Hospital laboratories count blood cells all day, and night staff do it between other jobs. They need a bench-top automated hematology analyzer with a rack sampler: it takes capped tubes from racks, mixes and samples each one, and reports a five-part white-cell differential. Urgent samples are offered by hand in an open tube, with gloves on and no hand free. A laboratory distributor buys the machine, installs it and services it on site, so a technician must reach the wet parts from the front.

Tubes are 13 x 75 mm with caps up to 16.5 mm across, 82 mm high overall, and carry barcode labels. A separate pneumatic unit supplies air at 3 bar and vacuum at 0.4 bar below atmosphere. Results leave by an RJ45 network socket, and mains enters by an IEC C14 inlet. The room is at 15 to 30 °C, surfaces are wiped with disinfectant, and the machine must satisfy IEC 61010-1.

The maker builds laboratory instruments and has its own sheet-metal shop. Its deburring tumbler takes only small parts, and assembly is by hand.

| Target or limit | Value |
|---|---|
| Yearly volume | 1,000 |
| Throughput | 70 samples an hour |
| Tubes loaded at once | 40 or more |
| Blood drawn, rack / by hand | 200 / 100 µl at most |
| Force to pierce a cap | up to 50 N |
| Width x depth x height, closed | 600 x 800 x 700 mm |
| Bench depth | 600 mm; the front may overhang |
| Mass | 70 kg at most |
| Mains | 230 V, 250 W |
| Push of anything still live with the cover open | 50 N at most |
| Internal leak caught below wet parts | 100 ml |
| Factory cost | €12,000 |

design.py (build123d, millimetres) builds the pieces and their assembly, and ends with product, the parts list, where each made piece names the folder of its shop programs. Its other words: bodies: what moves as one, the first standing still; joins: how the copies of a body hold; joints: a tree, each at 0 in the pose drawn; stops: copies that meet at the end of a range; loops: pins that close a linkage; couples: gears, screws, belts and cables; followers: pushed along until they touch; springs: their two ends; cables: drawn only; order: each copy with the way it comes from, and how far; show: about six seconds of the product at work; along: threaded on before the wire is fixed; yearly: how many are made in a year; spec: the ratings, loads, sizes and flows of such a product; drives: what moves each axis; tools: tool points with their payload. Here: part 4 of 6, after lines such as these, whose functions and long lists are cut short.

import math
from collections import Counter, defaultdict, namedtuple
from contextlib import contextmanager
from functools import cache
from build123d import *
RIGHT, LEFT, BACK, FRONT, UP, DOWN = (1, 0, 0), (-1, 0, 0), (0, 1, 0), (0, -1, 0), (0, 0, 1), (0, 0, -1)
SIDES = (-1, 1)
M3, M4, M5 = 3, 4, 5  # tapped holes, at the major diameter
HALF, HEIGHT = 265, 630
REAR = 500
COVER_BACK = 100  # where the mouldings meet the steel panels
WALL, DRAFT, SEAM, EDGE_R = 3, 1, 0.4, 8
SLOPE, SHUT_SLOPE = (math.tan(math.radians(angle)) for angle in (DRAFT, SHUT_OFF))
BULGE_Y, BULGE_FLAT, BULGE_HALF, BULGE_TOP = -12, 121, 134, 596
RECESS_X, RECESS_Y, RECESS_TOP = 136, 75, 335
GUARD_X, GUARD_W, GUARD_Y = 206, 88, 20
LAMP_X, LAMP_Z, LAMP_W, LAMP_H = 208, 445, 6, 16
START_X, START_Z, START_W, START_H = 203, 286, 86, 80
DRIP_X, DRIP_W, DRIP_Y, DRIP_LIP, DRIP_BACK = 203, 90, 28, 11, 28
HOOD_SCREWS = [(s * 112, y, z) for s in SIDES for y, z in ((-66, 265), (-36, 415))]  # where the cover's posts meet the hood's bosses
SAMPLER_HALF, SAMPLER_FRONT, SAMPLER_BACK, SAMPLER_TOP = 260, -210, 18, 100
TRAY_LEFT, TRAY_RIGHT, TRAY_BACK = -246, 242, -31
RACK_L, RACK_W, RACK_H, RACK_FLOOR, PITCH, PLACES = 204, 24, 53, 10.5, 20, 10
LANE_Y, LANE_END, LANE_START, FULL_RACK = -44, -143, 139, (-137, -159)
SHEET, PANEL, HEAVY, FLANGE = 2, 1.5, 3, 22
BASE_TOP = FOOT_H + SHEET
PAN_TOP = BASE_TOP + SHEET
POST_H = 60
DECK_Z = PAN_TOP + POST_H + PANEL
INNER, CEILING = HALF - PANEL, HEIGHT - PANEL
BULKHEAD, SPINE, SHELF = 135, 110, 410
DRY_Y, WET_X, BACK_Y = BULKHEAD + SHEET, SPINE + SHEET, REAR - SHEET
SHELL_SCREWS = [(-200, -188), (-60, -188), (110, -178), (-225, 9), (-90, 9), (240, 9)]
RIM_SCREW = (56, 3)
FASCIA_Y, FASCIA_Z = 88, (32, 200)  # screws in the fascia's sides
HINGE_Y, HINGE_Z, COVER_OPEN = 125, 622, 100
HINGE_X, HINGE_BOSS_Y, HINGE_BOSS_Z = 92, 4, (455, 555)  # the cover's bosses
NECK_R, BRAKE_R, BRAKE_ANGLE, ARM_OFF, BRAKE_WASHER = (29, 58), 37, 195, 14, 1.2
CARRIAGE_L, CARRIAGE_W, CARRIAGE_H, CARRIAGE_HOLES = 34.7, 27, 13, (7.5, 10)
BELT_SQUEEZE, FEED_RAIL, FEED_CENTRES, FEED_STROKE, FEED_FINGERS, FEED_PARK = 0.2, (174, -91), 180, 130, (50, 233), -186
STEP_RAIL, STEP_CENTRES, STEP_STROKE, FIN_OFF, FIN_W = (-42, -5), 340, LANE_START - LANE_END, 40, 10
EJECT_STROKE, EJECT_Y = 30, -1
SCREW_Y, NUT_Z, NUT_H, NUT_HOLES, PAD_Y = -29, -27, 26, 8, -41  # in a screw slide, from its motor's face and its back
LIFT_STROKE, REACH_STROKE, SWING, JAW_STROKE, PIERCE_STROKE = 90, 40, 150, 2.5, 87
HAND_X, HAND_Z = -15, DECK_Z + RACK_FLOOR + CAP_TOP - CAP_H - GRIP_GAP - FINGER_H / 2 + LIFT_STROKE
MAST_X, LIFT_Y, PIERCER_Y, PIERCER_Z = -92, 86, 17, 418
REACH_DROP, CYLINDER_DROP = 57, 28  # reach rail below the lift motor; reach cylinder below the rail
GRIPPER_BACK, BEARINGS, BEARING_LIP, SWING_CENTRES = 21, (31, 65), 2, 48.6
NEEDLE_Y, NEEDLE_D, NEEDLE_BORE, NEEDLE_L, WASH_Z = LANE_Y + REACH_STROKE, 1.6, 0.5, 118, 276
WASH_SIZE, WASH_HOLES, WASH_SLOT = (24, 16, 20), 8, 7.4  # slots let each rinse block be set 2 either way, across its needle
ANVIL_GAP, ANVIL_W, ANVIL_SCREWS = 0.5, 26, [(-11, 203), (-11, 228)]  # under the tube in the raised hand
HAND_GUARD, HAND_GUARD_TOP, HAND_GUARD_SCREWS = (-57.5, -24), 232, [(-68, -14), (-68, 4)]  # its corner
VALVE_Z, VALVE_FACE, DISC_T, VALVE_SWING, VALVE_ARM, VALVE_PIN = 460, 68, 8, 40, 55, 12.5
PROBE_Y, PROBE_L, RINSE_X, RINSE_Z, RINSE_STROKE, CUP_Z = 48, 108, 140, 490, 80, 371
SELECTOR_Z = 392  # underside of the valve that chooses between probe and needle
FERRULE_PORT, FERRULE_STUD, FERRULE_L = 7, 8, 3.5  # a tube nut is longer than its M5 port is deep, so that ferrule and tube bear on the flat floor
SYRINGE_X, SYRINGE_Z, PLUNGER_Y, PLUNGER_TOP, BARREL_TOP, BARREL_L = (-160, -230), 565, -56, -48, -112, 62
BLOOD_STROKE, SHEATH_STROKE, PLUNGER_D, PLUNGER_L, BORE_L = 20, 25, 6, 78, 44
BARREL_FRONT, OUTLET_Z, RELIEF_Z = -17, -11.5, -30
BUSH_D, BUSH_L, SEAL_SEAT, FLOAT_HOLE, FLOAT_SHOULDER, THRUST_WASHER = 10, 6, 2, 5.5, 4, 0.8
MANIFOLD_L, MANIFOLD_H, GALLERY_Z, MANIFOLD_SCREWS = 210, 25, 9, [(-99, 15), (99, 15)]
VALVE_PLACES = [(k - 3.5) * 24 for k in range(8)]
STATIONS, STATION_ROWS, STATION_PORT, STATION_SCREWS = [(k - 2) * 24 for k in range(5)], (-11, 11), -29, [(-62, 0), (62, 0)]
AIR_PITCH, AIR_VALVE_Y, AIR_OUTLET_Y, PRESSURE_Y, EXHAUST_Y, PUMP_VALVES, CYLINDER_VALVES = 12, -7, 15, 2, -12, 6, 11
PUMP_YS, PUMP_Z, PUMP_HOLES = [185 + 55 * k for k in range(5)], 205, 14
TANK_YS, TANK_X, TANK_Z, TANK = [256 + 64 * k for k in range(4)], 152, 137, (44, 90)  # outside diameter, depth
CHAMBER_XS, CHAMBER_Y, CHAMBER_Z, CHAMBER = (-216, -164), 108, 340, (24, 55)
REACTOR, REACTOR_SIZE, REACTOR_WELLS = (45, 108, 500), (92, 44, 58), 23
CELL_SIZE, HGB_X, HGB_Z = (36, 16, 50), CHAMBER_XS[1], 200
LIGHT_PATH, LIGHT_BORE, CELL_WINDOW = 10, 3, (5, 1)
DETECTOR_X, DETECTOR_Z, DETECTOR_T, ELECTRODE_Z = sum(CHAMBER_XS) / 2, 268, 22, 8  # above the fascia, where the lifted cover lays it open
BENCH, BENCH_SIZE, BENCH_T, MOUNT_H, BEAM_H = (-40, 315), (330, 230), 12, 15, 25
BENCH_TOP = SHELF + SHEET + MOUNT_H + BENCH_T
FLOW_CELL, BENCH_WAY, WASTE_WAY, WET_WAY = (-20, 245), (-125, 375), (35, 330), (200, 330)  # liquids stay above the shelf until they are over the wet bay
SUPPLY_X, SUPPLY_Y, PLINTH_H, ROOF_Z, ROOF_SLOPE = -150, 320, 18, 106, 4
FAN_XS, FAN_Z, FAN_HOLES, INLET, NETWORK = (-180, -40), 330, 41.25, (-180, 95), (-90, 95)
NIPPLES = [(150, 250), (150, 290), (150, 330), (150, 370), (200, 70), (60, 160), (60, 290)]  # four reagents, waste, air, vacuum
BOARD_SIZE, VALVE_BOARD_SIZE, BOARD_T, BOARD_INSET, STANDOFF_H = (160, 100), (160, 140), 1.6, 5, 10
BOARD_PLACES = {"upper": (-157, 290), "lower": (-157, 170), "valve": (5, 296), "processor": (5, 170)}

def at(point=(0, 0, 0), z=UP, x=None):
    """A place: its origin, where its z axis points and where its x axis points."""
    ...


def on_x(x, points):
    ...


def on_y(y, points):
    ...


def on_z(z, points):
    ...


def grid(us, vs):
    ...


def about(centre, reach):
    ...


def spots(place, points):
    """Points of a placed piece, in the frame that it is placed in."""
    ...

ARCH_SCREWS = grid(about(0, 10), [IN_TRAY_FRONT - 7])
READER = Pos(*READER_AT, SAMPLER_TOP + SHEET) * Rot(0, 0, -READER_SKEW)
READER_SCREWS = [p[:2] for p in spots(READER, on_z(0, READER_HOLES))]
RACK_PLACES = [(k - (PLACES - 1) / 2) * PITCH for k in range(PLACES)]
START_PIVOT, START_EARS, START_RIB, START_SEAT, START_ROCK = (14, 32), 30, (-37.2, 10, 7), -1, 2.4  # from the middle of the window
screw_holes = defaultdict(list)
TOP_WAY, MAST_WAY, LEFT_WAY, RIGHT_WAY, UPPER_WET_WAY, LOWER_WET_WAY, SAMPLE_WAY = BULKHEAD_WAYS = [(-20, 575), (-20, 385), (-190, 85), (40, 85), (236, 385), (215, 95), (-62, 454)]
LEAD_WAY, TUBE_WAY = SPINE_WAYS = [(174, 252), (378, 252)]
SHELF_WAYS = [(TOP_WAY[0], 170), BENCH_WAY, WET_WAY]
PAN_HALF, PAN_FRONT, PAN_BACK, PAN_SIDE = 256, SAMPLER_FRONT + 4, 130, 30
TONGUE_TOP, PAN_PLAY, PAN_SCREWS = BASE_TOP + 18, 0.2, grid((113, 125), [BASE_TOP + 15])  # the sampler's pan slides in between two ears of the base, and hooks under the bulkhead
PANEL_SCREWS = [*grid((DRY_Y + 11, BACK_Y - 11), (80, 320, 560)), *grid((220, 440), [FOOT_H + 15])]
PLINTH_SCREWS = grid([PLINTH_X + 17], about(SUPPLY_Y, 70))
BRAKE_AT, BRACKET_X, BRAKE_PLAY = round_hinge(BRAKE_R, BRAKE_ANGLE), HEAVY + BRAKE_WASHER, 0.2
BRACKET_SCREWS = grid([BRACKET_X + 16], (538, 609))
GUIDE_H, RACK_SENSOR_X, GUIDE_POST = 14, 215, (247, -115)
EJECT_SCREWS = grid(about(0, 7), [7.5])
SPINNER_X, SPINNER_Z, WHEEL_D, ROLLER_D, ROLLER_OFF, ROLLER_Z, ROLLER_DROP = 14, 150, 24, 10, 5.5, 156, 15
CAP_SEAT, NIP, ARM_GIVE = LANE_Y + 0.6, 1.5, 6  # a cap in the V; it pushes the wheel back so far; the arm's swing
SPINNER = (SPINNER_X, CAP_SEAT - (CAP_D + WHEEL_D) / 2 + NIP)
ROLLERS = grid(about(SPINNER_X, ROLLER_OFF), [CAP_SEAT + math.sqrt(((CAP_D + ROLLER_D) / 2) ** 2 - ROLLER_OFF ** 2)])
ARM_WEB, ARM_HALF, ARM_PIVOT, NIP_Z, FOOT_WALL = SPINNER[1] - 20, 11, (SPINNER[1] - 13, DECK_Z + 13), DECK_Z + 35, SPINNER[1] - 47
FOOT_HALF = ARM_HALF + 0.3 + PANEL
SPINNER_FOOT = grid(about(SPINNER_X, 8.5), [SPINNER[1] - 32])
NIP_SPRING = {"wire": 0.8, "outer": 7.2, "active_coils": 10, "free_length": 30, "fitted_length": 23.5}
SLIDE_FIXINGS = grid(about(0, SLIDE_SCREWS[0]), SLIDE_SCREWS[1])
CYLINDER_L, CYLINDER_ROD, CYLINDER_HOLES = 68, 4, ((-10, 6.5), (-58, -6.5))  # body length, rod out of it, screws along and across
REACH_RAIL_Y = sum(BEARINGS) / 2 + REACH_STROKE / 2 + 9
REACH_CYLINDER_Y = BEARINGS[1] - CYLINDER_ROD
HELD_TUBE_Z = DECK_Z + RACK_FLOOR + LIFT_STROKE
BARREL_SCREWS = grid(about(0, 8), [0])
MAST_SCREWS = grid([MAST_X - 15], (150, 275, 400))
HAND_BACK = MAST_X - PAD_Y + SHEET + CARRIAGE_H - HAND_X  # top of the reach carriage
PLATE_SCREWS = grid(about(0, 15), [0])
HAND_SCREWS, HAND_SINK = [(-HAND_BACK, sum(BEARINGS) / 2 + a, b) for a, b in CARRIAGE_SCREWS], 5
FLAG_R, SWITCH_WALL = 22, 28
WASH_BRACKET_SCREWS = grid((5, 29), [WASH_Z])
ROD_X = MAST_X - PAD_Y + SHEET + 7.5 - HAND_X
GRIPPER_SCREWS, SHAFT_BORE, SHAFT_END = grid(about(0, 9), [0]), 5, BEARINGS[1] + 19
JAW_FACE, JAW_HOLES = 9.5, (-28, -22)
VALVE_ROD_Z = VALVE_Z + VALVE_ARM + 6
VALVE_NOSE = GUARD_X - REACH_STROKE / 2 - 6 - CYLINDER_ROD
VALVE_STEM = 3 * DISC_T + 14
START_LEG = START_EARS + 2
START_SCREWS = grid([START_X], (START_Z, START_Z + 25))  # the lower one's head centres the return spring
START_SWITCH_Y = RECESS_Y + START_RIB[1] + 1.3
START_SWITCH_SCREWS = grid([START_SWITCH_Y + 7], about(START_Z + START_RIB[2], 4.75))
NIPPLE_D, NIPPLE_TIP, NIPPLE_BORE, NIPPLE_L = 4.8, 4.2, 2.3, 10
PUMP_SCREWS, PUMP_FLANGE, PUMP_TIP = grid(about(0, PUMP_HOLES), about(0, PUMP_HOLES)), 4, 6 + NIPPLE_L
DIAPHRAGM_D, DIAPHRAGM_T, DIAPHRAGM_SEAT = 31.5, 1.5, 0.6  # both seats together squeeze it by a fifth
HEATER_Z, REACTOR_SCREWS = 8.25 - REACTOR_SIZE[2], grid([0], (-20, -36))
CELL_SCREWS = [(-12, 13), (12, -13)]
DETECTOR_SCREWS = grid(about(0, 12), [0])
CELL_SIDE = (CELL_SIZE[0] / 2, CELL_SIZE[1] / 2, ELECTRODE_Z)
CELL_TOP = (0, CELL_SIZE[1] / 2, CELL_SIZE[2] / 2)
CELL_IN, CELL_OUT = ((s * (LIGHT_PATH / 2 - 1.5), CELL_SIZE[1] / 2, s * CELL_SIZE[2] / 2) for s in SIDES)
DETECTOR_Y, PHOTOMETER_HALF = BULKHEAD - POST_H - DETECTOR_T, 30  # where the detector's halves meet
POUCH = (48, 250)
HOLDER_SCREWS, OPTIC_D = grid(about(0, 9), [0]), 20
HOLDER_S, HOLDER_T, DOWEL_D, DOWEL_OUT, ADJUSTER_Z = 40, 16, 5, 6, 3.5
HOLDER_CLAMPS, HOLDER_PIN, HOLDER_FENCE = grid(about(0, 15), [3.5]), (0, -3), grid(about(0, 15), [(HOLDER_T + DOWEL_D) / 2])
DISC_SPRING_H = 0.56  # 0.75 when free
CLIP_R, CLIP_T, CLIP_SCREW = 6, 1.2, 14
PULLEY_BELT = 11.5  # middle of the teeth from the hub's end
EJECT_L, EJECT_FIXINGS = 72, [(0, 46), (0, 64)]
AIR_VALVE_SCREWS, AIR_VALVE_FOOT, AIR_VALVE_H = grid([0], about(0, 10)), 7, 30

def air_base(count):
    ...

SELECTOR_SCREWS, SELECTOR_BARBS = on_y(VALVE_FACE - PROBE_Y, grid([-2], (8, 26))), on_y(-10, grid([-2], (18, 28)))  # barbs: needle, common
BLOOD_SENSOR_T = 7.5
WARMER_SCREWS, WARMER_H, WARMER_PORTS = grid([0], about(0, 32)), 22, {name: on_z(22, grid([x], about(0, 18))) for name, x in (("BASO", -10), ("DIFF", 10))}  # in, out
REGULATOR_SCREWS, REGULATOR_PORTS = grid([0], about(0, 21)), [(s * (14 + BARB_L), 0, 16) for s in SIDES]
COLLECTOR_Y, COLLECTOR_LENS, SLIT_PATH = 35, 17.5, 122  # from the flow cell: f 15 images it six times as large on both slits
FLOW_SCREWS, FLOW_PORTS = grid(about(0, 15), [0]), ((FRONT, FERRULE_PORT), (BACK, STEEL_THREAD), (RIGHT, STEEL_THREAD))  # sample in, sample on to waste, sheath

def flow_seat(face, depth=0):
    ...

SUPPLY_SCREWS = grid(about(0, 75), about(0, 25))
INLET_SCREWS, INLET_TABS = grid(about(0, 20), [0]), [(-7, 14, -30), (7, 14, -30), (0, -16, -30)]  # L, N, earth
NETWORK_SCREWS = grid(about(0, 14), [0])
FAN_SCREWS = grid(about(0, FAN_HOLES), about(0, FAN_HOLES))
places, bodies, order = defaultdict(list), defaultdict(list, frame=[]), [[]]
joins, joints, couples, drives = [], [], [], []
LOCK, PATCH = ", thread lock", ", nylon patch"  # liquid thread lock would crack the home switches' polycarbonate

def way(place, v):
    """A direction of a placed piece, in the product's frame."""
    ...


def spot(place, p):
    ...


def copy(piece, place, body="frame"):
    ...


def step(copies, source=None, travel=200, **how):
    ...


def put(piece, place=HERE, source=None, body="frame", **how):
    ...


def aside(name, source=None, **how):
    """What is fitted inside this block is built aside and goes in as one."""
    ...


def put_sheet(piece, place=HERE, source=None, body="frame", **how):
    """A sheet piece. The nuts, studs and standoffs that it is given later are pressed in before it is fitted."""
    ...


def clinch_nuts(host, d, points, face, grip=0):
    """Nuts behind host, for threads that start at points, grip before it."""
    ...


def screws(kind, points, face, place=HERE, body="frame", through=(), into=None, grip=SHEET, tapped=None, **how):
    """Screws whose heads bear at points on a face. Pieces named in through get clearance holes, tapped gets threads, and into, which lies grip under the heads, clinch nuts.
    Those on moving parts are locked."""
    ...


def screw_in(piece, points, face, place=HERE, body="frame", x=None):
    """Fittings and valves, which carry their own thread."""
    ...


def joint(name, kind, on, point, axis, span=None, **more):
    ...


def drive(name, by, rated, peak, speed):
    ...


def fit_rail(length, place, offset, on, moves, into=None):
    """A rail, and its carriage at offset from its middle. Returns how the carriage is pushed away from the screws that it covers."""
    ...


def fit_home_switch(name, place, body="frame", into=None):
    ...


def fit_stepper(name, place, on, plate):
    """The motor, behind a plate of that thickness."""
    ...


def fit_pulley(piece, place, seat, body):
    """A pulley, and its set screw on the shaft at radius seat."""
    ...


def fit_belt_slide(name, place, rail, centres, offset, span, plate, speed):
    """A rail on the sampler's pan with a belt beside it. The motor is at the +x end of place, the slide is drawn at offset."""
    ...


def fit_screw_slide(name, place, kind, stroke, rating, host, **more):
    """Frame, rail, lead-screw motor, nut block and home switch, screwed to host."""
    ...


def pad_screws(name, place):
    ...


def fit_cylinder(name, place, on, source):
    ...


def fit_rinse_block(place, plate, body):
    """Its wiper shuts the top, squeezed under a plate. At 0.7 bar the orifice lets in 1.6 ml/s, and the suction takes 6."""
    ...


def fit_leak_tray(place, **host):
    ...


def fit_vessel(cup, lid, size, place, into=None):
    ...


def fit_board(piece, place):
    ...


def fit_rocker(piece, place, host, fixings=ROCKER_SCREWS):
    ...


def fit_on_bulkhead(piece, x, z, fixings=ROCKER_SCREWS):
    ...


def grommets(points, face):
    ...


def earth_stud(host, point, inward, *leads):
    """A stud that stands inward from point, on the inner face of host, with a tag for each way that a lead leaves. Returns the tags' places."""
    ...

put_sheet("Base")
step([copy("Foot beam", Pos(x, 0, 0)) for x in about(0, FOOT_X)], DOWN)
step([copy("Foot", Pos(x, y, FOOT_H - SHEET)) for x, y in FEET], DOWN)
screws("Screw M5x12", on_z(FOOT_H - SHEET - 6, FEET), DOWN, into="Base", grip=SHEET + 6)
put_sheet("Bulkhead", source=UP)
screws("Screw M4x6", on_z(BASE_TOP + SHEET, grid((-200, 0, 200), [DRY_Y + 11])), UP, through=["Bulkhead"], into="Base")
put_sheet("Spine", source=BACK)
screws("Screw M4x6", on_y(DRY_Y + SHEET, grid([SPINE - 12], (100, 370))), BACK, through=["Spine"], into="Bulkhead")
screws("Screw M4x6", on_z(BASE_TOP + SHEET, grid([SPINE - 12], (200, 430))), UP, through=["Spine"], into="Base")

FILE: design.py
grommets(on_y(DRY_Y, BULKHEAD_WAYS), BACK)
grommets(on_x(WET_X, SPINE_WAYS), RIGHT)

# Boards
BOARDS = {name: at((x, DRY_Y + STANDOFF_H, z), BACK, LEFT) for name, (x, z) in BOARD_PLACES.items()}
for piece, place in zip(("Stepper board", "Stepper board", "Valve board", "Processor board"), BOARDS.values()):
    fit_board(piece, place)

# Wet bay and air side
LEAK_TRAYS = [fit_leak_tray(at((WET_X + 49, 318, BASE_TOP), UP, BACK), into="Base")]
put_sheet("Reservoir shelf", source=RIGHT)
screws("Screw M4x6", on_x(WET_X + SHEET, grid((TANK_YS[0] + 32, TANK_YS[-1] - 32), [TANK_Z + 16])), RIGHT, through=["Reservoir shelf"], into="Spine")
DILUENT_TANK, LYSE_TANK, TRAP, WASTE_TANK = TANKS = [at((TANK_X, y, TANK_Z), UP, BACK) for y in TANK_YS]
for place in TANKS:
    fit_vessel("Reservoir", "Reservoir lid", TANK, place, "Reservoir shelf")
joins.append([put("Drain cap", TRAP * Pos(0, 0, -TANK[1] - NIPPLE_L), DOWN, travel=10), f"Reservoir-{TANKS.index(TRAP) + 1}", "press"])
PUMPS = [at((WET_X + PUMP_FLANGE, y, PUMP_Z), RIGHT) for y in PUMP_YS]
step([copy("Pump half", place * Rot(180, 0, 0)) for place in PUMPS], RIGHT)
step([copy("Diaphragm", place * Pos(0, 0, -DIAPHRAGM_T / 2)) for place in PUMPS], RIGHT)
step([copy("Pump half", place) for place in PUMPS], RIGHT)
screws("Screw M3x12", [p for place in PUMPS for p in spots(place, on_z(PUMP_FLANGE, PUMP_SCREWS))], RIGHT, into="Spine", grip=2 * PUMP_FLANGE)
WASTE, DILUENT = (at((WET_X, 275, z), RIGHT, BACK) for z in (330, 375))
PUMP_AIR, CYLINDER_AIR = (at((SPINE, 275, z), LEFT, BACK) for z in (328, 372))
REAGENTS, BARB = at((WET_X, 272, 284), RIGHT, BACK), "Long hose barb"
for name, place, ends in (("waste", WASTE, (BARB, BARB)), ("diluent", DILUENT, ("Long tee", BARB))):
    with aside(name + " manifold", RIGHT):
        put("Manifold", place)
        screw_in("Solenoid valve", on_z(MANIFOLD_H, grid(VALVE_PLACES, [0])), UP, place, x=BACK)
        for fitting, s in zip(ends, SIDES):
            screw_in(fitting, [(s * MANIFOLD_L / 2, 0, GALLERY_Z)], (s, 0, 0), place, x=UP)
    screws("Screw M4x30", on_z(MANIFOLD_H, MANIFOLD_SCREWS), UP, place, into="Spine", grip=MANIFOLD_H)
CYLINDER_OUTLETS = ["Hose barb", *["Speed controller"] * 6, *["Bubble orifice"] * 4]  # gripper; reach, rotary valve and feed-out, two each; the four chambers

for piece, place, outlets, front, back in (("Pump air manifold", PUMP_AIR, ["Hose barb"] * PUMP_VALVES, ("Run tee", "Pressure sensor"), ("Pressure sensor", "Hose barb")),
                                           ("Cylinder air manifold", CYLINDER_AIR, CYLINDER_OUTLETS, ("Pressure sensor", "Silencer"), ("Run tee", "Silencer"))):
    base = air_base(len(outlets))
    with aside(piece.lower(), LEFT):
        put(piece, place)
        step([copy("Air valve", place * Pos(x, AIR_VALVE_Y, MANIFOLD_H)) for x in base.stations], LEFT, 25)
        screws("Screw M3x12", [(x, y, z + AIR_VALVE_FOOT) for x, y, z in base.valve_screws], UP, place)
        for kind in dict.fromkeys(outlets):
            screw_in(kind, [port for port, fitting in zip(base.outlets, outlets) if fitting == kind], UP, place, x=BACK)
        for s, fittings in zip(SIDES, (front, back)):
            for fitting, port in zip(fittings, base.ends[s]):
                screw_in(fitting, [port], (s, 0, 0), place, x=LEFT)
    screws("Screw M4x30", base.fixings, UP, place, into="Spine", grip=MANIFOLD_H)
RELIEF_RETURN = REAGENTS * Pos(STATIONS[-1], STATION_ROWS[-1], MANIFOLD_H)
with aside("reagent manifold", RIGHT):
    put("Reagent manifold", REAGENTS)
    screw_in("Solenoid valve", on_z(MANIFOLD_H, grid(STATIONS, STATION_ROWS)[:-1]), UP, REAGENTS, x=BACK)
    screw_in("Long tee", [(0, 0, 0)], UP, RELIEF_RETURN, x=(0, 1, 1))
    screw_in(BARB, on_y(STATION_PORT, grid(STATIONS, [GALLERY_Z])), FRONT, REAGENTS)
screws("Screw M4x30", on_z(MANIFOLD_H, STATION_SCREWS), UP, REAGENTS, into="Spine", grip=MANIFOLD_H)
REGULATORS = [at((SPINE, y, z), LEFT, FRONT) for y, z in ((433, 100), (213, 100), (323, 100), (262, 150))]
for place in REGULATORS:
    put("Air regulator", place, LEFT)
    screws("Screw M4x6", on_z(2, REGULATOR_SCREWS), UP, place, into="Spine")
TANK_VALVE = fit_rocker("Rocker valve", at((WET_X, 186, 110), RIGHT), "Spine")

# Dry bay
SUPPLY = at((SUPPLY_X, SUPPLY_Y, BASE_TOP + PLINTH_H), UP, BACK)
with aside("supply", UP):
    put("Supply plinth")
    put("Power supply", SUPPLY, UP)
    screws("Screw M4x6", on_z(-PANEL, SUPPLY_SCREWS), DOWN, SUPPLY, through=["Supply plinth"])
put("Drip roof", source=UP)
screws("Screw M4x8", on_z(BASE_TOP + 2 * PANEL, PLINTH_SCREWS), UP, through=["Drip roof", "Supply plinth"], into="Base", grip=2 * PANEL)
EARTH, = earth_stud("Base", (-233, 415, BASE_TOP), UP, BACK)  # the incoming earth has this stud to itself
BONDS = earth_stud("Base", (-233, 370, BASE_TOP), UP, *((math.sin(math.radians(a)), math.cos(math.radians(a)), 0) for a in range(0, 360, 72)))
put_sheet("Shelf", source=BACK)
screws("Screw M4x6", on_z(SHELF + SHEET, grid([SPINE - 12], (200, 430))), UP, through=["Shelf"], into="Spine")
screws("Screw M4x6", on_y(DRY_Y + SHEET, grid((-220, 220), [SHELF + 15])), BACK, through=["Shelf"], into="Bulkhead")
grommets(on_z(SHELF + SHEET, SHELF_WAYS), UP)
LEAK_TRAYS.append(fit_leak_tray(Pos(FLOW_CELL[0] - 5, FLOW_CELL[1] + 23, SHELF + SHEET), into="Shelf"))

# Reaction block, chambers and cell detectors
REACTION = Pos(*REACTOR)
REACTION_CUPS = [REACTION * at((x, 0, 0), UP, BACK) for x in about(0, REACTOR_WELLS)]
with aside("reaction block", FRONT):
    put("Reaction block", REACTION)
    put("Cartridge heater", REACTION * at((0, -REACTOR_SIZE[1] / 2, HEATER_Z), BACK), FRONT)
    put("Set screw M3x5", REACTION * at((0, 0, -REACTOR_SIZE[2]), DOWN), DOWN)
    for place in REACTION_CUPS:
        fit_vessel("Mixing chamber", "Chamber lid", CHAMBER, place)
step([copy("Insulating spacer", REACTION * at((x, REACTOR_SIZE[1] / 2, z), BACK)) for x, z in REACTOR_SCREWS], LEFT)
screws("Screw M4x12", on_y(DRY_Y - REACTOR[1], REACTOR_SCREWS), BACK, REACTION, through=["Bulkhead"])
put_sheet("Chamber shelf", source=FRONT)
screws("Screw M4x6", on_y(BULKHEAD - SHEET, grid(about(sum(CHAMBER_XS) / 2, 14), [CHAMBER_Z + 17])), FRONT, through=["Chamber shelf"], into="Bulkhead")
CHAMBERS = [Pos(x, CHAMBER_Y, CHAMBER_Z) for x in CHAMBER_XS]
for place in CHAMBERS:
    fit_vessel("Mixing chamber", "Chamber lid", CHAMBER, place, "Chamber shelf")
CUP_SELECTOR, WHITE_CHARGE, RED_CHARGE = (fit_on_bulkhead("Rocker valve", x, z) for x, z in ((78, 387), (20, 387), (-226, 180)))
DYE_PUMP, WARMER = fit_on_bulkhead("Dye pump", -30, 470), fit_on_bulkhead("Reagent heater", 222, 478, WARMER_SCREWS)
DETECTOR = Pos(DETECTOR_X, DETECTOR_Y, DETECTOR_Z)
DETECTOR_HALVES, HGB = [DETECTOR, DETECTOR * Rot(0, 0, 180)], Pos(HGB_X, BULKHEAD - CELL_SIZE[1], HGB_Z)  # rear half, front half
CATCHER, NOZZLE = (half * at((0, DETECTOR_T, 0), BACK, DOWN) for half in DETECTOR_HALVES)
clinch_nuts("Bulkhead", M4, spots(DETECTOR, on_y(DETECTOR_T + POST_H, DETECTOR_SCREWS)), FRONT)
screw_in("Deck post", on_y(DETECTOR_T + POST_H, DETECTOR_SCREWS), FRONT, DETECTOR)
for side, place, inlet, piece, seat in zip(("rear", "front"), DETECTOR_HALVES, ("Sheath orifice", BARB), ("Catcher tube", "Sample nozzle"), (CATCHER, NOZZLE)):
    with aside(side + " detector half", FRONT):
        put("Detector half", place)
        screw_in("Electrode", [CELL_SIDE], RIGHT, place)
        screw_in(inlet, [CELL_TOP], UP, place)
        put(piece, seat, way(seat, UP), travel=25)
    if place == DETECTOR:
        put("Aperture", DETECTOR * at((0, -1.75, 0), BACK), FRONT)
put("Detector shield", source=FRONT)
screws("Cap screw M4x50", on_y(-DETECTOR_T - PANEL, DETECTOR_SCREWS), FRONT, DETECTOR, through=["Detector shield"])
with aside("hemoglobin cell", FRONT):
    cell = put("Hemoglobin cell", HGB)
    for piece, s in (("Hemoglobin lamp", -1), ("Hemoglobin photodiode", 1)):
        joins.append([put("Cell window", HGB * at((s * LIGHT_PATH / 2, CELL_SIZE[1] / 2, 0), (s, 0, 0)), (s, 0, 0)), cell, "glue"])
        joins.append([put(piece, HGB * at((s * (CELL_SIZE[0] / 2 + 1), CELL_SIZE[1] / 2, 0), (-s, 0, 0)), (s, 0, 0)), cell, "glue"])
    screw_in(BARB, [CELL_OUT], UP, HGB)
    screw_in(BARB, [CELL_IN], DOWN, HGB)
screws("Screw M3x20", on_y(0, CELL_SCREWS), FRONT, HGB, into="Bulkhead", grip=CELL_SIZE[1])
put("Photometer shield", source=FRONT)
screws("Screw M3x6", on_y(BULKHEAD - PANEL, grid(about(HGB_X, PHOTOMETER_HALF + 8), [HGB_Z])), FRONT, through=["Photometer shield"], into="Bulkhead", grip=PANEL)
put("Pouch holder", source=FRONT)
screws("Screw M3x6", on_y(BULKHEAD - PANEL, grid(about(POUCH[0], 16), [POUCH[1] + 96])), FRONT, through=["Pouch holder"], into="Bulkhead", grip=PANEL)
DYE = Pos(POUCH[0], BULKHEAD - 15, POUCH[1] + PANEL)
joins.append([put("Dye pouch", DYE, path=[(0, 0, 30), (0, -140, 0)]), "Pouch holder-1", "rests"])

# Syringes
SYRINGES = dict(zip(("blood pump", "sheath syringe"), (Pos(x, BULKHEAD, SYRINGE_Z) for x in SYRINGE_X)))
for (name, place), stroke, speed in zip(SYRINGES.items(), (BLOOD_STROKE, SHEATH_STROKE), (10, 5)):
    fit_screw_slide(name, place, "fine", stroke, (100, 125, speed), "Bulkhead")
    with aside(name + " plunger", FRONT):
        put("Plunger plate", place, body=name)
        head = place * Pos(0, PLUNGER_Y, PLUNGER_TOP)  # a ring squeezed to 25 N takes up the end play, and lets the plunger shift and tilt to its bush
        for piece, z, source in (("Large washer M3", -THRUST_WASHER, DOWN), ("Plunger", -THRUST_WASHER, DOWN), ("Washer M4", SHEET, UP), ("Coupling ring", (SHEET + THRUST_WASHER + FLOAT_SHOULDER) / 2, UP)):
            put(piece, head * Pos(0, 0, z), source, name)
        screw_in("Plunger screw", [(0, 0, 0)], UP, head, name)
    pad_screws(name, place)
    barrel = place * Pos(0, PLUNGER_Y, BARREL_TOP)
    with aside(name + " barrel", path=[(0, 0, -22), (0, -140, 0)]):
        put("Syringe barrel", barrel)
        put("Plunger O-ring", barrel * Pos(0, 0, -BUSH_L - SEAL_SEAT / 2), UP)
        put("Plunger bush", barrel * Pos(0, 0, -BUSH_L), UP)
        put("Barrel bracket", place, UP)
        screws("Screw M3x8", on_z(SHEET, BARREL_SCREWS), UP, barrel)
        screw_in(BARB, [(0, 0, -BARREL_L)], DOWN, barrel)
        screw_in(BARB if name == "blood pump" else "Long tee", [(0, BARREL_FRONT, OUTLET_Z)], FRONT, barrel)
        screw_in("Relief valve", [(0, BARREL_FRONT, RELIEF_Z)], FRONT, barrel)
    screws("Screw M4x10" + LOCK, on_y(-HEAVY - SHEET, SLIDE_FIXINGS[1::2]), FRONT, place, into="Bulkhead", grip=HEAVY + SHEET)

# Optical bench: laser, two crossed cylindrical lenses, flow cell and forward scatter along X; side scatter and fluorescence toward the rear
# Each of the three lenses on the beam stands one focal length from the cell; the spot there is 21 micrometres high and 100 wide.
OPTICS = Pos(*FLOW_CELL, BENCH_TOP)
OPTIC_TRAIN = [("Laser module", -115, 0, RIGHT), ("Beam width lens", -75, 0, RIGHT), ("Beam height lens", -40, 0, RIGHT), ("Lens cell", 40, 0, RIGHT), ("Forward scatter detector", 95, 0, LEFT),
               ("Side collector", 0, COLLECTOR_Y, BACK), ("Fluorescence filter", 0, 105, BACK)]
DICHROIC_Y, SLIT_AT = 72, (0, -10, BEAM_H)  # the collector's holder sets the image on one slit; the cube turns in its screw holes and sets it on the other
DICHROIC, MULTIPLIERS = OPTICS * Pos(0, DICHROIC_Y, 0), [OPTICS * at((DICHROIC_Y - SLIT_PATH + SLIT_AT[1], DICHROIC_Y, 0), UP, BACK), OPTICS * Pos(0, SLIT_PATH - SLIT_AT[1], 0)]
MOUNTS = grid(about(BENCH[0], 120), about(BENCH[1], 103))
screw_in("Rubber mount", on_z(SHELF + SHEET, MOUNTS), UP)
clinch_nuts("Shelf", M4, on_z(SHELF + SHEET, MOUNTS), UP)
with aside("optical bench", UP):
    bench = put("Optical base")
    put("Flow cell", OPTICS, UP)
    screws("Screw M4x16", on_z(7, FLOW_SCREWS), UP, OPTICS, tapped="Optical base")
    for piece, (face, depth) in zip(("Tube nut", "Hose barb", "Cell orifice"), FLOW_PORTS):
        screw_in(piece, [flow_seat(face, depth * (piece == "Tube nut"))], face, OPTICS)
    for piece, x, y, looks in OPTIC_TRAIN:
        holder = OPTICS * at((x, y, 0), UP, (looks[1], -looks[0], 0))
        dowels = spots(holder, on_z(DOWEL_OUT, [HOLDER_PIN, *HOLDER_FENCE]))
        screw_holes["Optical base"] += [(DOWEL_D, point, UP, DOWEL_OUT + BENCH_T) for point in dowels]
        joins += [[dowel, bench, "press"] for dowel in step([copy("Dowel pin", at(point, DOWN)) for point in dowels], UP, 15)]
        with aside(f"holder {len(places['Optic holder']) + 1}", UP):
            put("Optic holder", holder)
            put(piece, holder * at((0, 0, BEAM_H), BACK, UP if piece == "Beam width lens" else RIGHT), looks)
            put("Set screw M3x5", holder * Pos(0, 0, HOLDER_S - 0.02), UP)
        for s in SIDES:
            put("Adjusting screw", holder * at((s * (DOWEL_D / 2 + 10), HOLDER_PIN[1], ADJUSTER_Z), (s, 0, 0)), way(holder, (s, 0, 0)), travel=20)
        screws("Cap screw M4x50", on_z(HOLDER_S, HOLDER_CLAMPS), UP, holder, tapped="Optical base")
    for piece, place in (("Dichroic mirror cube", DICHROIC), *(("Photomultiplier", p) for p in MULTIPLIERS)):
        with aside(f"{piece.lower()} {len(places[piece]) + 1}", UP):
            held = put(piece, place)
            if piece == "Photomultiplier":
                joins.append([put("Slit", place * at(SLIT_AT, FRONT), way(place, FRONT)), held, "glue"])
        screws("Screw M4x20", on_z(-BENCH_T, HOLDER_SCREWS), DOWN, place, through=["Optical base"])
screws("Screw M4x20", on_z(BENCH_TOP, MOUNTS), UP, through=["Optical base"])
put("Optical lid", source=UP)
for s in SIDES:
    screws("Screw M3x8", on_x(BENCH[0] + s * (BENCH_SIZE[0] / 2 + PANEL), grid(about(BENCH[1], 60), [BENCH_TOP - BENCH_T / 2])), (s, 0, 0), through=["Optical lid"], tapped="Optical base")

# Rear panel
MAINS, LAN = at((INLET[0], REAR, INLET[1]), BACK, LEFT), at((NETWORK[0], BACK_Y, NETWORK[1]), BACK, LEFT)
FANS = [at((x, BACK_Y, FAN_Z), FRONT) for x in FAN_XS]
with aside("rear panel", BACK):
    put_sheet("Rear panel")
    PANEL_BONDS = earth_stud("Rear panel", (-225, BACK_Y, 150), FRONT, DOWN)
    put("Mains inlet", MAINS, BACK)
    screws("Screw M3x8", on_z(3, INLET_SCREWS), UP, MAINS, into="Rear panel", grip=3)
    put("Network socket", LAN, FRONT)
    screws("Screw M3x6", on_z(SHEET, NETWORK_SCREWS), UP, LAN, through=["Rear panel"])
    for piece, points in (("Reagent nipple", NIPPLES[:4]), ("Waste nipple", NIPPLES[4:5]), ("Panel nipple", NIPPLES[5:])):
        screw_in(piece, on_y(REAR, points), BACK)
    screw_in("Nipple nut", on_y(BACK_Y, NIPPLES), FRONT)
    for name, place in zip(("left fan", "right fan"), FANS):
        drive(name, step([copy("Fan frame", place), copy("Fan rotor", place, name)], FRONT), 0.005, 0.008, 16800)
        screws("Button screw M4x35", on_z(-SHEET, FAN_SCREWS), DOWN, place, through=["Rear panel"])
        screw_in("Lock nut M4", on_z(25, FAN_SCREWS), UP, place)
        joint(name, "hinge", "frame", spot(place, (0, 0, 13)), FRONT)
screws("Button screw M4x6", on_y(REAR, grid([SPINE - 12], (100, 370))), BACK, through=["Rear panel"], into="Spine")
screws("Button screw M4x6", on_y(REAR, grid((-220, 220), [SHELF + 15])), BACK, through=["Rear panel"], into="Shelf")

# Hand and piercer on their mast
LIFT = at((MAST_X, LIFT_Y, HAND_Z + REACH_DROP), UP, BACK)
PIERCER = at((MAST_X, PIERCER_Y, PIERCER_Z), UP, BACK)
HAND = Pos(HAND_X, 0, HAND_Z)
REACH_CYLINDER = at((HAND_X + ROD_X, REACH_CYLINDER_Y, HAND_Z - CYLINDER_DROP), RIGHT, BACK)
WASH, NEEDLE = Pos(HAND_X, NEEDLE_Y, WASH_Z), Pos(HAND_X, NEEDLE_Y, PIERCER_Z + NUT_Z)
INTERLOCK, INTERLOCK_T = at((MAST_X - HEAVY, 1, 335), LEFT, UP), 7.5
CLIP_X = 50
SWING_MOTOR = HAND * at((0, BEARINGS[1], SWING_CENTRES), BACK, DOWN)
with aside("hand and piercer", FRONT):
    put_sheet("Mast")
    fit_screw_slide("lift", LIFT, "strong", LIFT_STROKE, (75, 130, 150), "Mast")  # through the anvil it bears the needle's 60 N, and 10 N of its own weight: 0.21 and 0.37 N m on a screw of 45%
    fit_screw_slide("piercer", PIERCER, "long", PIERCE_STROKE, (50, 60, 80), "Mast", after={"reach": REACH_STROKE})
    with aside("needle", RIGHT):
        put("Needle plate", PIERCER, body="piercer")
        holder = put("Needle holder", NEEDLE, DOWN, "piercer")
        screws("Screw M3x10", on_y(-WASH_SIZE[1] / 2 - SHEET, grid(about(0, WASH_HOLES), [0])), FRONT, NEEDLE, "piercer")
        screw_in("Tube nut", [(0, 0, WASH_SIZE[2] / 2 - FERRULE_PORT)], UP, NEEDLE, "piercer")
        joins.append([put("Piercing needle", NEEDLE, DOWN, "piercer"), holder, "glue"])
    pad_screws("piercer", PIERCER)
    put("Rinse bracket", source=FRONT)
    step([copy("Large washer M3", at(p, LEFT)) for p in on_x(MAST_X - 2 * HEAVY, WASH_BRACKET_SCREWS)], LEFT, 10)
    screws("Screw M3x6" + LOCK, on_x(MAST_X - 2 * HEAVY - THRUST_WASHER, WASH_BRACKET_SCREWS), LEFT, tapped="Mast")
    fit_rinse_block(WASH, HEAVY, "frame")
    put("Cover interlock", INTERLOCK, LEFT)
    screws("Screw M2.5x10" + LOCK, on_z(INTERLOCK_T, grid(about(0, 9), [0])), UP, INTERLOCK, tapped="Mast")
    with aside("reach slide", RIGHT):
        put_sheet("Lift plate", LIFT, body="lift")
        fit_rail(100, at((HAND_X + HAND_BACK - CARRIAGE_H, REACH_RAIL_Y, HAND_Z), RIGHT, BACK), sum(BEARINGS) / 2 - REACH_RAIL_Y, "lift", "reach", "Lift plate")
        fit_cylinder("reach", REACH_CYLINDER, "lift", RIGHT)
        put("Anvil", body="lift", path=[(-4, 0, 0), (0, 0, -80)])
        screws("Screw M3x5", on_x(MAST_X - PAD_Y + SHEET, ANVIL_SCREWS), RIGHT, body="lift")
    pad_screws("lift", LIFT)
    with aside("hand", RIGHT):
        housing = put("Bearing block", HAND, body="reach")
        near, far = (HAND * at((0, y, 0), BACK) for y in (BEARINGS[0] + BEARING_LIP, BEARINGS[1] - 5))
        step([copy("Bearing outer ring", near, "reach"), copy("Bearing inner ring", near, "swing")], BACK)
        step([copy("Outer bearing spacer", near * Pos(0, 0, 5), "reach"), copy("Inner bearing spacer", near * Pos(0, 0, 5), "swing")], BACK)
        step([copy("Bearing outer ring", far, "reach"), copy("Bearing inner ring", far, "swing")], BACK)
        with aside("swing motor", RIGHT):
            put_sheet("Swing motor plate", HAND, body="reach")
            by = fit_stepper("swing", SWING_MOTOR, "reach", SHEET)
            fit_home_switch("swing", HAND * at((SWITCH_WALL, GRIPPER_BACK + 1, 0), LEFT, FRONT), "reach", "Swing motor plate")
        screws("Screw M3x8", on_y(BEARINGS[1] + SHEET, PLATE_SCREWS), BACK, HAND, "reach")
        with aside("gripper", FRONT, turn={"at": spot(HAND, (0, 0, 0)), "axis": BACK, "angle": 90}):
            gripper = step([copy("Air gripper", HAND, "swing"), copy("Gripper jaw", HAND, "right finger"), copy("Gripper jaw", HAND * Rot(0, 180, 0), "left finger")])
            for name, place, side in (("right finger", HAND, RIGHT), ("left finger", HAND * Rot(0, 180, 0), LEFT)):
                put("Gripper finger", place, side, name)
                screws("Screw M2.5x6", on_x(JAW_FACE + 3, grid(JAW_HOLES, [0])), RIGHT, place, name)
                joint(name, "slide", "swing", spot(place, (JAW_FACE - 2, -17, 0)), side, (0, JAW_STROKE))
            put("Swing flag", HAND * at((0, GRIPPER_BACK, 0), BACK), BACK, "swing")
            put("Swing shaft", HAND * at((0, GRIPPER_BACK + SHEET, 0), BACK), BACK, "swing")
            screws("Screw M3x10", on_y(GRIPPER_BACK + SHEET + 4, GRIPPER_SCREWS), BACK, HAND, "swing")
        put("Pulley spacer", HAND * at((0, BEARINGS[1], 0), BACK), BACK, "swing")
        big = fit_pulley("Pulley GT2 40", HAND * at((0, BEARINGS[1] + 3, 0), BACK, DOWN), 4, "swing")
        small = fit_pulley("Pulley GT2 20", SWING_MOTOR * Pos(0, 0, 3) * Rot(0, 0, 180), 2, "swing motor")
        belt = put("Belt GT2 158", HAND * at((0, BEARINGS[1] + 3 + PULLEY_BELT, 0), BACK, UP), body="reach", in_place="wound")
    screws("Cap screw M3x40", HAND_SCREWS, RIGHT, HAND * Pos(-HAND_SINK, 0, 0), "reach")
    screws("Screw M3x6", [(ROD_X, BEARINGS[1] + SHEET, -CYLINDER_DROP)], BACK, HAND, "reach")
screws("Screw M4x8" + LOCK, on_y(BULKHEAD - HEAVY, MAST_SCREWS), FRONT, through=["Mast"], into="Bulkhead", grip=HEAVY)
CLIP = at((CLIP_X, BULKHEAD - POST_H, MAST_WAY[1]), FRONT, UP)  # takes the pull of the hand's loop
clinch_nuts("Bulkhead", M4, spots(CLIP, [(CLIP_SCREW, 0, -POST_H)]), FRONT)
screw_in("Deck post", [(CLIP_SCREW, 0, -POST_H)], UP, CLIP)
put("Cable clip", CLIP, FRONT, travel=10)
screws("Screw M4x8", [(CLIP_SCREW, 0, 2 * CLIP_T)], UP, CLIP)
joint("swing", "hinge", "reach", spot(HAND, (0, sum(BEARINGS) / 2, 0)), FRONT, (0, SWING))
couples.append({"follows": "swing motor", "drive": "swing", "between": [small, big], "belt": belt})
couples.append({"follows": "left finger", "drive": "right finger", "ratio": 1, "between": gripper[:0:-1], "unit": True})
drive("swing", by, 0.3, 0.4, 300)  # two to one from the motor's 0.21 N m at 100 rpm
drive("right finger", gripper[:2], 10, 12, 25)  # the tube stops each jaw 0.5 before its stroke ends

# Slide of the rinse cup, start plate and fascia
RINSE, CUP = Pos(RINSE_X, BULKHEAD, RINSE_Z), at((GUARD_X, PROBE_Y, CUP_Z), UP, BACK)
fit_screw_slide("rinse cup", RINSE, "long", RINSE_STROKE, (50, 60, 50), "Bulkhead")
START = Pos(START_X, RECESS_Y, START_Z)
START_SWITCH = Pos(START_X + START_RIB[0], START_SWITCH_Y, START_Z + START_RIB[2])
with aside("start switch", FRONT):
    bracket = put("Start bracket")
    step([copy("Start switch", START_SWITCH), copy("Start switch button", START_SWITCH * at((0, -1.3, 0), BACK), "start button")], LEFT)
    screws("Screw M2x10" + LOCK, on_x(START_X + START_RIB[0] - 3.2, START_SWITCH_SCREWS), LEFT)
    screw_in("Nut M2", on_x(START_X - START_LEG, START_SWITCH_SCREWS), RIGHT)
screws("Screw M4x6", on_y(BULKHEAD - SHEET, START_SCREWS), FRONT, through=["Start bracket"], into="Bulkhead")
springs = [{"copy": put("Return spring", START * at((0, START_SEAT, 0), BACK), FRONT), "from": ["frame", (START_X, BULKHEAD - SHEET, START_Z)], "to": ["start plate", spot(START, (0, START_SEAT, 0))]}]
plate = put("Start plate", START, FRONT, "start plate")
joins += [[put("Pivot pin", START * at((s * (START_LEG + SHEET + 1), *START_PIVOT), (-s, 0, 0)), (s, 0, 0), travel=12), bracket, "press"] for s in SIDES]
stops = [{"joint": "start plate", "at": START_ROCK, "between": [plate, bracket]}]
joint("start plate", "hinge", "frame", spot(START, (0, *START_PIVOT)), RIGHT, (0, START_ROCK))
joint("start button", "slide", "frame", spot(START_SWITCH, (0, 0, 0)), BACK, (0, 1.3))
put("Fascia", source=FRONT)
for s in SIDES:
    for z, host in zip(FASCIA_Z, ("Base", "Bulkhead")):
        screws("Button screw M4x8", [(s * (HALF - (COVER_BACK - FASCIA_Y - 2) * SLOPE), FASCIA_Y, z)], (s, 0, 0), into=host, grip=WALL + 8 * SLOPE)

# Rinse cup, rotary valve and manual probe
put("Rinse arm", RINSE, FRONT, "rinse cup")
pad_screws("rinse cup", RINSE)
VALVE = at((GUARD_X, VALVE_FACE, VALVE_Z), FRONT)
VALVE_CYLINDER = at((VALVE_NOSE, VALVE_FACE - 7.5, VALVE_ROD_Z), FRONT)
ROD_END = Pos(VALVE_NOSE + CYLINDER_ROD, VALVE_FACE - 7.5, VALVE_ROD_Z)
SELECTOR, BLOOD_SENSOR = Pos(GUARD_X, PROBE_Y, SELECTOR_Z), at((GUARD_X, VALVE_FACE + SHEET, VALVE_Z + 37), BACK)
TURNING_DISC = VALVE * Pos(0, 0, DISC_T) * Rot(0, 0, VALVE_SWING / 2)
with aside("rotary valve", FRONT):
    put("Valve bracket")
    put("Valve stem", VALVE, FRONT)
    screws("Screw M4x8" + LOCK, [(0, 0, -SHEET)], DOWN, VALVE, through=["Valve bracket"])
    joins.append([put("Valve dowel", VALVE * Pos(0, VALVE_PIN, -SHEET), BACK), "Valve bracket-1", "press"])
    fit_cylinder("valve cylinder", VALVE_CYLINDER, "frame", FRONT)
    end = put("Rod end", ROD_END, FRONT, "valve cylinder")
    screws("Cap screw M3x16", [(12, 0, 0)], RIGHT, ROD_END, "valve cylinder")
    joins.append([put("Drive pin", ROD_END * at((6, 7, -6), FRONT), FRONT, "valve cylinder"), end, "press"])
    put("Fixed valve disc", VALVE, FRONT)
    with aside("turning disc", FRONT):
        joins.append([put("Turning valve disc", TURNING_DISC, body="rotary valve"), put("Valve lever", TURNING_DISC * Pos(0, 0, DISC_T - HEAVY - 0.5), FRONT, "rotary valve"), "glue"])
    put("Fixed valve disc", VALVE * Pos(0, 0, 2 * DISC_T), FRONT)
    put("Valve spring", VALVE * Pos(0, 0, 3 * DISC_T), FRONT)
    put("Knurled nut", VALVE * Pos(0, 0, VALVE_STEM + 11.5) * Rot(180, 0, 0), FRONT)
    put("Blood sensor", BLOOD_SENSOR, BACK, travel=20)
    screws("Screw M2.5x10" + LOCK, on_z(BLOOD_SENSOR_T, grid(about(0, 9), [0])), UP, BLOOD_SENSOR, tapped="Valve bracket")
    put("Inlet selector", SELECTOR, FRONT)
    screws("Screw M3x6" + LOCK, [(x, y + SHEET, z) for x, y, z in SELECTOR_SCREWS], BACK, SELECTOR)
    with aside("probe", DOWN, travel=25):  # it is no part of the discs, which come off their stem freely
        joins.append([put("Manual probe", SELECTOR * Pos(0, 0, FERRULE_PORT)), put("Probe nut", SELECTOR * at((0, 0, FERRULE_PORT), DOWN), UP), "crimp"])
screws("Screw M4x6", on_y(BULKHEAD - SHEET, grid((VALVE_NOSE - 55, GUARD_X + 15), [VALVE_ROD_Z + 38])), FRONT, through=["Valve bracket"], into="Bulkhead")
joint("rotary valve", "hinge", "frame", spot(VALVE, (0, 0, 1.5 * DISC_T)), BACK, (0, VALVE_SWING))
fit_rinse_block(CUP, SHEET, "rinse cup")

# Sampler
POSTS = [(-235, -188), (25, -188), (-243, -10), (-24, -80), (LANE_END + 29, 32), GUIDE_POST, (245, -10)]
EJECTOR, RACK_SENSOR = Pos(LANE_END, EJECT_Y, DECK_Z), Pos(RACK_SENSOR_X, TRAY_BACK + 21, DECK_Z + PANEL)
SPINNER_MOTOR, NIP_SCREW = Pos(*SPINNER, SPINNER_Z), at((SPINNER_X, FOOT_WALL, NIP_Z), BACK)

with aside("sampler", FRONT):
    put_sheet("Sampler pan")
    fit_belt_slide("rack step", at((*STEP_RAIL, PAN_TOP), UP, LEFT), 325, STEP_CENTRES, STEP_STROKE / 2, (0, STEP_STROKE), "Rack shuttle", 50)
    fit_belt_slide("feed-in", at((*FEED_RAIL, PAN_TOP), UP, FRONT), 175, FEED_CENTRES, FEED_STROKE / 2, (0, FEED_STROKE), "Feed yoke", 40)
    LEAK_TRAYS.append(fit_leak_tray(Pos(-82, 84, PAN_TOP), tapped="Sampler pan"))  # under syringes, chambers and detectors
    screw_in("Deck post", on_z(PAN_TOP, POSTS), UP)
    clinch_nuts("Sampler pan", M4, on_z(PAN_TOP, POSTS), UP)
    with aside("deck", UP):
        put_sheet("Tray deck")
        put("Small grommet", Pos(*SPINNER, DECK_Z), UP, travel=10)
        drive("feed-out", step([copy("Feed-out cylinder", EJECTOR), copy("Feed-out rods", EJECTOR, "feed-out")], UP), 25, 39, 40)  # two 10 mm bores at 2.5 bar: pulling, pushing; its meter-out controllers pass 6 ml/s
        screws("Screw M3x6" + LOCK, on_z(-PANEL, EJECT_FIXINGS), DOWN, EJECTOR, through=["Tray deck"])
        put("Rack pusher", EJECTOR, FRONT, "feed-out")
        screws("Screw M3x6", on_y(-9 - PANEL, EJECT_SCREWS), FRONT, EJECTOR, "feed-out")
        put("Lane guide", source=UP)
        screws("Screw M3x5", on_z(DECK_Z + PANEL, grid((-45, 90), [TRAY_BACK + 14])), UP, through=["Lane guide"], into="Tray deck", grip=PANEL)
        put("Tray guide", source=UP)
        screws("Screw M3x5", on_z(DECK_Z + PANEL, grid([TRAY_RIGHT + 7], (-145, -55))), UP, through=["Tray guide"], into="Tray deck", grip=PANEL)
        put("Rack sensor", RACK_SENSOR, UP)
        screws("Screw M3x12", on_z(6.5, grid(about(0, 9), [0])), UP, RACK_SENSOR, through=["Lane guide"], into="Tray deck", grip=6.5 + PANEL)
        with aside("spinner", UP):
            foot = put_sheet("Spinner foot")
            screws("Button screw M4x35", [(0, 0, 0)], DOWN, NIP_SCREW, into="Spinner foot", grip=0)  # guides the spring; its nut sets where the wheel rests
            seat, web = (spot(NIP_SCREW, (0, 0, ARM_WEB - FOOT_WALL - back)) for back in (NIP_SPRING["fitted_length"], 0))
            springs.append({"copy": put("Nip spring", at(seat, BACK), BACK), "from": ["frame", seat], "to": ["spinner arm", web]})
            with aside("spinner arm", BACK):
                rocker = put("Spinner arm", body="spinner arm")
                drive("spinner", spindle := step([copy("Spinner motor", SPINNER_MOTOR, "spinner arm"), copy("Spinner shaft", SPINNER_MOTOR, "spinner")], DOWN, 20), 0.03, 0.08, 360)
                screws("Screw M1.6x4", on_z(PANEL, grid(about(0, 4.5), [0])), UP, SPINNER_MOTOR, "spinner arm")
                joins.append([put("Spinner wheel", SPINNER_MOTOR * Pos(0, 0, 4), UP, "spinner"), spindle[1], "press"])
            joins += [[put("Pivot pin", at((SPINNER_X + s * (FOOT_HALF + 1), *ARM_PIVOT), (-s, 0, 0)), (s, 0, 0), travel=12), foot, "press"] for s in SIDES]
            nut, = screw_in("Lock nut M4", [(SPINNER_X, ARM_WEB + PANEL, NIP_Z)], BACK)
            stops += [{"joint": "spinner arm", "at": angle, "between": [rocker, other]} for angle, other in ((0, nut), (ARM_GIVE, foot))]
        screws("Screw M3x5", on_z(DECK_Z + PANEL, SPINNER_FOOT), UP, into="Tray deck", grip=PANEL)
    screws("Button screw M4x8", on_z(DECK_Z, POSTS), UP, through=["Tray deck"])
    put("Lane cover", source=UP)
    screws("Screw M3x6", on_z(DECK_Z + WALL, ARCH_SCREWS), UP, into="Tray deck", grip=WALL)
    with aside("shell", UP):
        put("Sampler shell")
        with aside("rollers", UP):
            put_sheet("Roller bracket")
            for name, (x, y) in zip(("left roller", "right roller"), ROLLERS):
                roller = Pos(x, y, ROLLER_Z)
                put("Roller spacer", roller * Pos(0, 0, 4), DOWN, travel=20)
                step([copy("Roller inner ring", roller), copy("Roller outer ring", roller, name)], DOWN, 20)
                screws("Screw M3x25" + LOCK, [(0, 0, 0)], DOWN, roller, into="Roller bracket", grip=4 + ROLLER_DROP)
                joint(name, "hinge", "frame", spot(roller, (0, 0, 2)), UP)
        put("Barcode reader", READER, way(READER, BACK))
        screws("Screw M3x10", on_z(SAMPLER_TOP - WALL, READER_SCREWS), DOWN)
        put_sheet("Hand guard", source=UP)
        screws("Screw M3x6", on_z(SAMPLER_TOP - WALL, HAND_GUARD_SCREWS), DOWN, into="Hand guard", grip=WALL)
    screws("Tapping screw 3.5x9.5", on_z(DECK_Z - PANEL, SHELL_SCREWS), DOWN, through=["Tray deck"], aside=dict.fromkeys(bodies["feed-in"], (0, 60, 0)))
    screws("Screw M3x25", on_z(SAMPLER_TOP, [RIM_SCREW]), UP, into="Tray deck", grip=SAMPLER_TOP - DECK_Z)
for s in SIDES:  # behind the side panels; with these out, the sampler draws off forward
    screws("Screw M4x8" + LOCK, on_x(s * (PAN_HALF + PAN_PLAY + SHEET), PAN_SCREWS), (s, 0, 0), through=["Base"], into="Sampler pan", grip=PAN_PLAY + SHEET)
joint("feed-out", "slide", "frame", spot(EJECTOR, (0, 0, 7.5)), FRONT, (0, EJECT_STROKE))
joint("spinner arm", "hinge", "frame", (SPINNER_X, *ARM_PIVOT), RIGHT, (0, ARM_GIVE))
joint("spinner", "hinge", "spinner arm", spot(SPINNER_MOTOR, (0, 0, 0)), UP)

# Racks and tubes
put("Rack", Pos(LANE_END, LANE_Y, DECK_Z), UP, "rack out")
joint("rack out", "slide", "rack step", (LANE_END, LANE_Y, DECK_Z), FRONT, (0, EJECT_STROKE), lifts_off=True)
rack = put("Rack", Pos(*FULL_RACK, DECK_Z), UP)
joins.append([rack, "Tray deck-1", "rests"])
for x in RACK_PLACES[1:8]:
    place = Pos(FULL_RACK[0] + x, FULL_RACK[1], DECK_Z + RACK_FLOOR)
    tube = put("Sample tube", place, UP)
    joins += [[tube, rack, "rests"], [put("Tube cap", place, UP), tube, "press"]]
place = Pos(HAND_X, LANE_Y, HELD_TUBE_Z)  # the tube in the hand
joins.append([put("Sample tube", place, UP, "swing"), put("Tube cap", place, UP, "swing"), "press"])
joins.append([put("Drip tray", Pos(DRIP_X, DRIP_Y, SAMPLER_TOP + (DRIP_Y - SAMPLER_BACK - SEAM) * SLOPE) * Rot(DRAFT, 0, 0), FRONT), "Fascia-1", "rests"])

# Front cover. Each hinge's brake grips with 2 x 0.25 x 325 N at 37 mm, which is 6 N m; the cover's weight gives 3.3 N m at the most, on both together.
LAMP, MAGNET = at((LAMP_X, WALL, LAMP_Z), FRONT, UP), at((-112, BULGE_Y + WALL, 335), BACK)
HINGES = [Pos(x, 0, 0) for x in about(-ARM_OFF, HINGE_X)]
with aside("front cover", (0, -1, SHUT_SLOPE)):
    cover = put("Front cover", body="cover")
    put("Hood", source=FRONT, body="cover")
    screws("Tapping screw 2.9x9.5", [(x, y + WALL, z) for x, y, z in HOOD_SCREWS], BACK, body="cover")
    joins += [[put("Ready lamp", LAMP, BACK, "cover"), cover, "glue"], [put("Interlock magnet", MAGNET, BACK, "cover"), cover, "glue"]]
    for place in HINGES:
        arm = put("Hinge arm", place, BACK, "cover")
        screws("Tapping screw 3.5x13", on_y(HINGE_BOSS_Y + HEAVY, grid([ARM_OFF], HINGE_BOSS_Z)), BACK, place, "cover")
        brake, outside = place * at((0, *BRAKE_AT), RIGHT), BRACKET_X + HEAVY
        with aside(f"brake screw {len(places['Hinge arm'])}", LEFT, travel=25):
            stop, = screws("Cap screw M5x20", [(0, 0, -BRAKE_WASHER - 1)], DOWN, brake)
            put("Large washer M5", brake * Pos(0, 0, -BRAKE_WASHER - 1), RIGHT)
            put("Brake washer", brake * Pos(0, 0, -BRAKE_WASHER), RIGHT)
        lining = put("Brake washer", brake * Pos(0, 0, HEAVY), RIGHT, travel=20)
        put_sheet("Hinge bracket", place, RIGHT, travel=20)
        clinch_nuts("Hinge bracket", M4, spots(place, on_y(BULKHEAD, BRACKET_SCREWS)), BACK)
        put("Disc spring", brake * Pos(0, 0, outside), RIGHT, travel=20)
        put("Disc spring", brake * Pos(0, 0, outside + 2 * DISC_SPRING_H) * Rot(180, 0, 0), RIGHT, travel=20)
        put("Washer M5", brake * Pos(0, 0, outside + 2 * DISC_SPRING_H), RIGHT, travel=20)
        screw_in("Lock nut M5", [(0, 0, outside + 2 * DISC_SPRING_H + 1)], UP, brake)
        screw_in("Hinge pivot", [(BRACKET_X, HINGE_Y, HINGE_Z)], LEFT, place)
        screw_in("Lock nut M4", [(outside, HINGE_Y, HINGE_Z)], RIGHT, place)
screws("Screw M4x8", [p for place in HINGES for p in spots(place, on_y(DRY_Y, BRACKET_SCREWS))], BACK, through=["Bulkhead"])
joint("cover", "hinge", "frame", (0, HINGE_Y, HINGE_Z), LEFT, (0, COVER_OPEN), holds_by=[lining, arm])
stops.append({"joint": "cover", "at": COVER_OPEN, "between": [arm, stop]})

# Panels; paint keeps their screws from earthing them, so each has a lead
for s in SIDES:
    with aside("left panel" if s < 0 else "right panel", (s, 0, 0)):
        put_sheet("Side panel", Pos(INNER if s > 0 else -HALF, 0, 0))
        PANEL_BONDS += earth_stud("Side panel", (s * INNER, 180, 230), (-s, 0, 0), DOWN)
    for host, points in (("Bulkhead", PANEL_SCREWS[:3]), ("Rear panel", PANEL_SCREWS[3:6]), ("Base", PANEL_SCREWS[6:])):
        screws("Button screw M4x6", on_x(s * HALF, points), (s, 0, 0), into=host, grip=PANEL)
with aside("top panel", UP):
    put_sheet("Top panel")
    PANEL_BONDS += earth_stud("Top panel", (SHELF_WAYS[0][0], 215, CEILING), DOWN, FRONT)
for host, xs, y in (("Rear panel", (-200, 0, 200), BACK_Y - 11), ("Bulkhead", (-220, -60, 60, 220), BULKHEAD - 15)):
    screws("Button screw M4x6", on_z(HEIGHT, grid(xs, [y])), UP, through=["Top panel"], into=host, grip=PANEL)


# ---------------------------------------------------------------- leads and tubes
# The ties that hold the looms, the sleeves that join tubes to nipples of another size, and the spring clips on the moulded nipples are left out

End = namedtuple("End", "body point way reach")
MAINS_L, MAINS_N, MAINS_PE, PLUS, MINUS = ((2.6, f"{colour} rubber") for colour in ("brown", "blue", "#7fb020", "red", "black"))
POWER, MOTOR, SIGNAL, PAIR, COAX, NET = (3.5, "red rubber"), (3.5, "black rubber"), (3, "grey rubber"), (1.6, "twin"), (2.5, "black rubber"), (5, "blue rubber")
AIR, LIQUID, SAMPLE = (3.5, "#3f8fd6 plastic"), (3.5, "#e9ecdf plastic"), (2, "#d9a9a0 plastic")
ENABLE, FINE, FINE_AIR, FINE_SAMPLE = (1, "yellow rubber"), (1.6, LIQUID[1]), (2, AIR[1]), (1.6, SAMPLE[1])
TWIN = [(1, "red rubber", 0.36), (1, "black rubber", -0.36)]  # the two wires of a pair, side by side
cables, bundles = [], Counter()


def end(place, point, face, reach=14, body="frame"):
    """Where a lead or tube leaves a piece, and how far it runs straight from there."""
    return End(body, Vector(spot(place, point)), Vector(way(place, face)), reach)


def out_to(start, level):
    """The same end, run straight on to that coordinate."""
    return start._replace(reach=abs(level - sum(p * abs(w) for p, w in zip(start.point, start.way))))
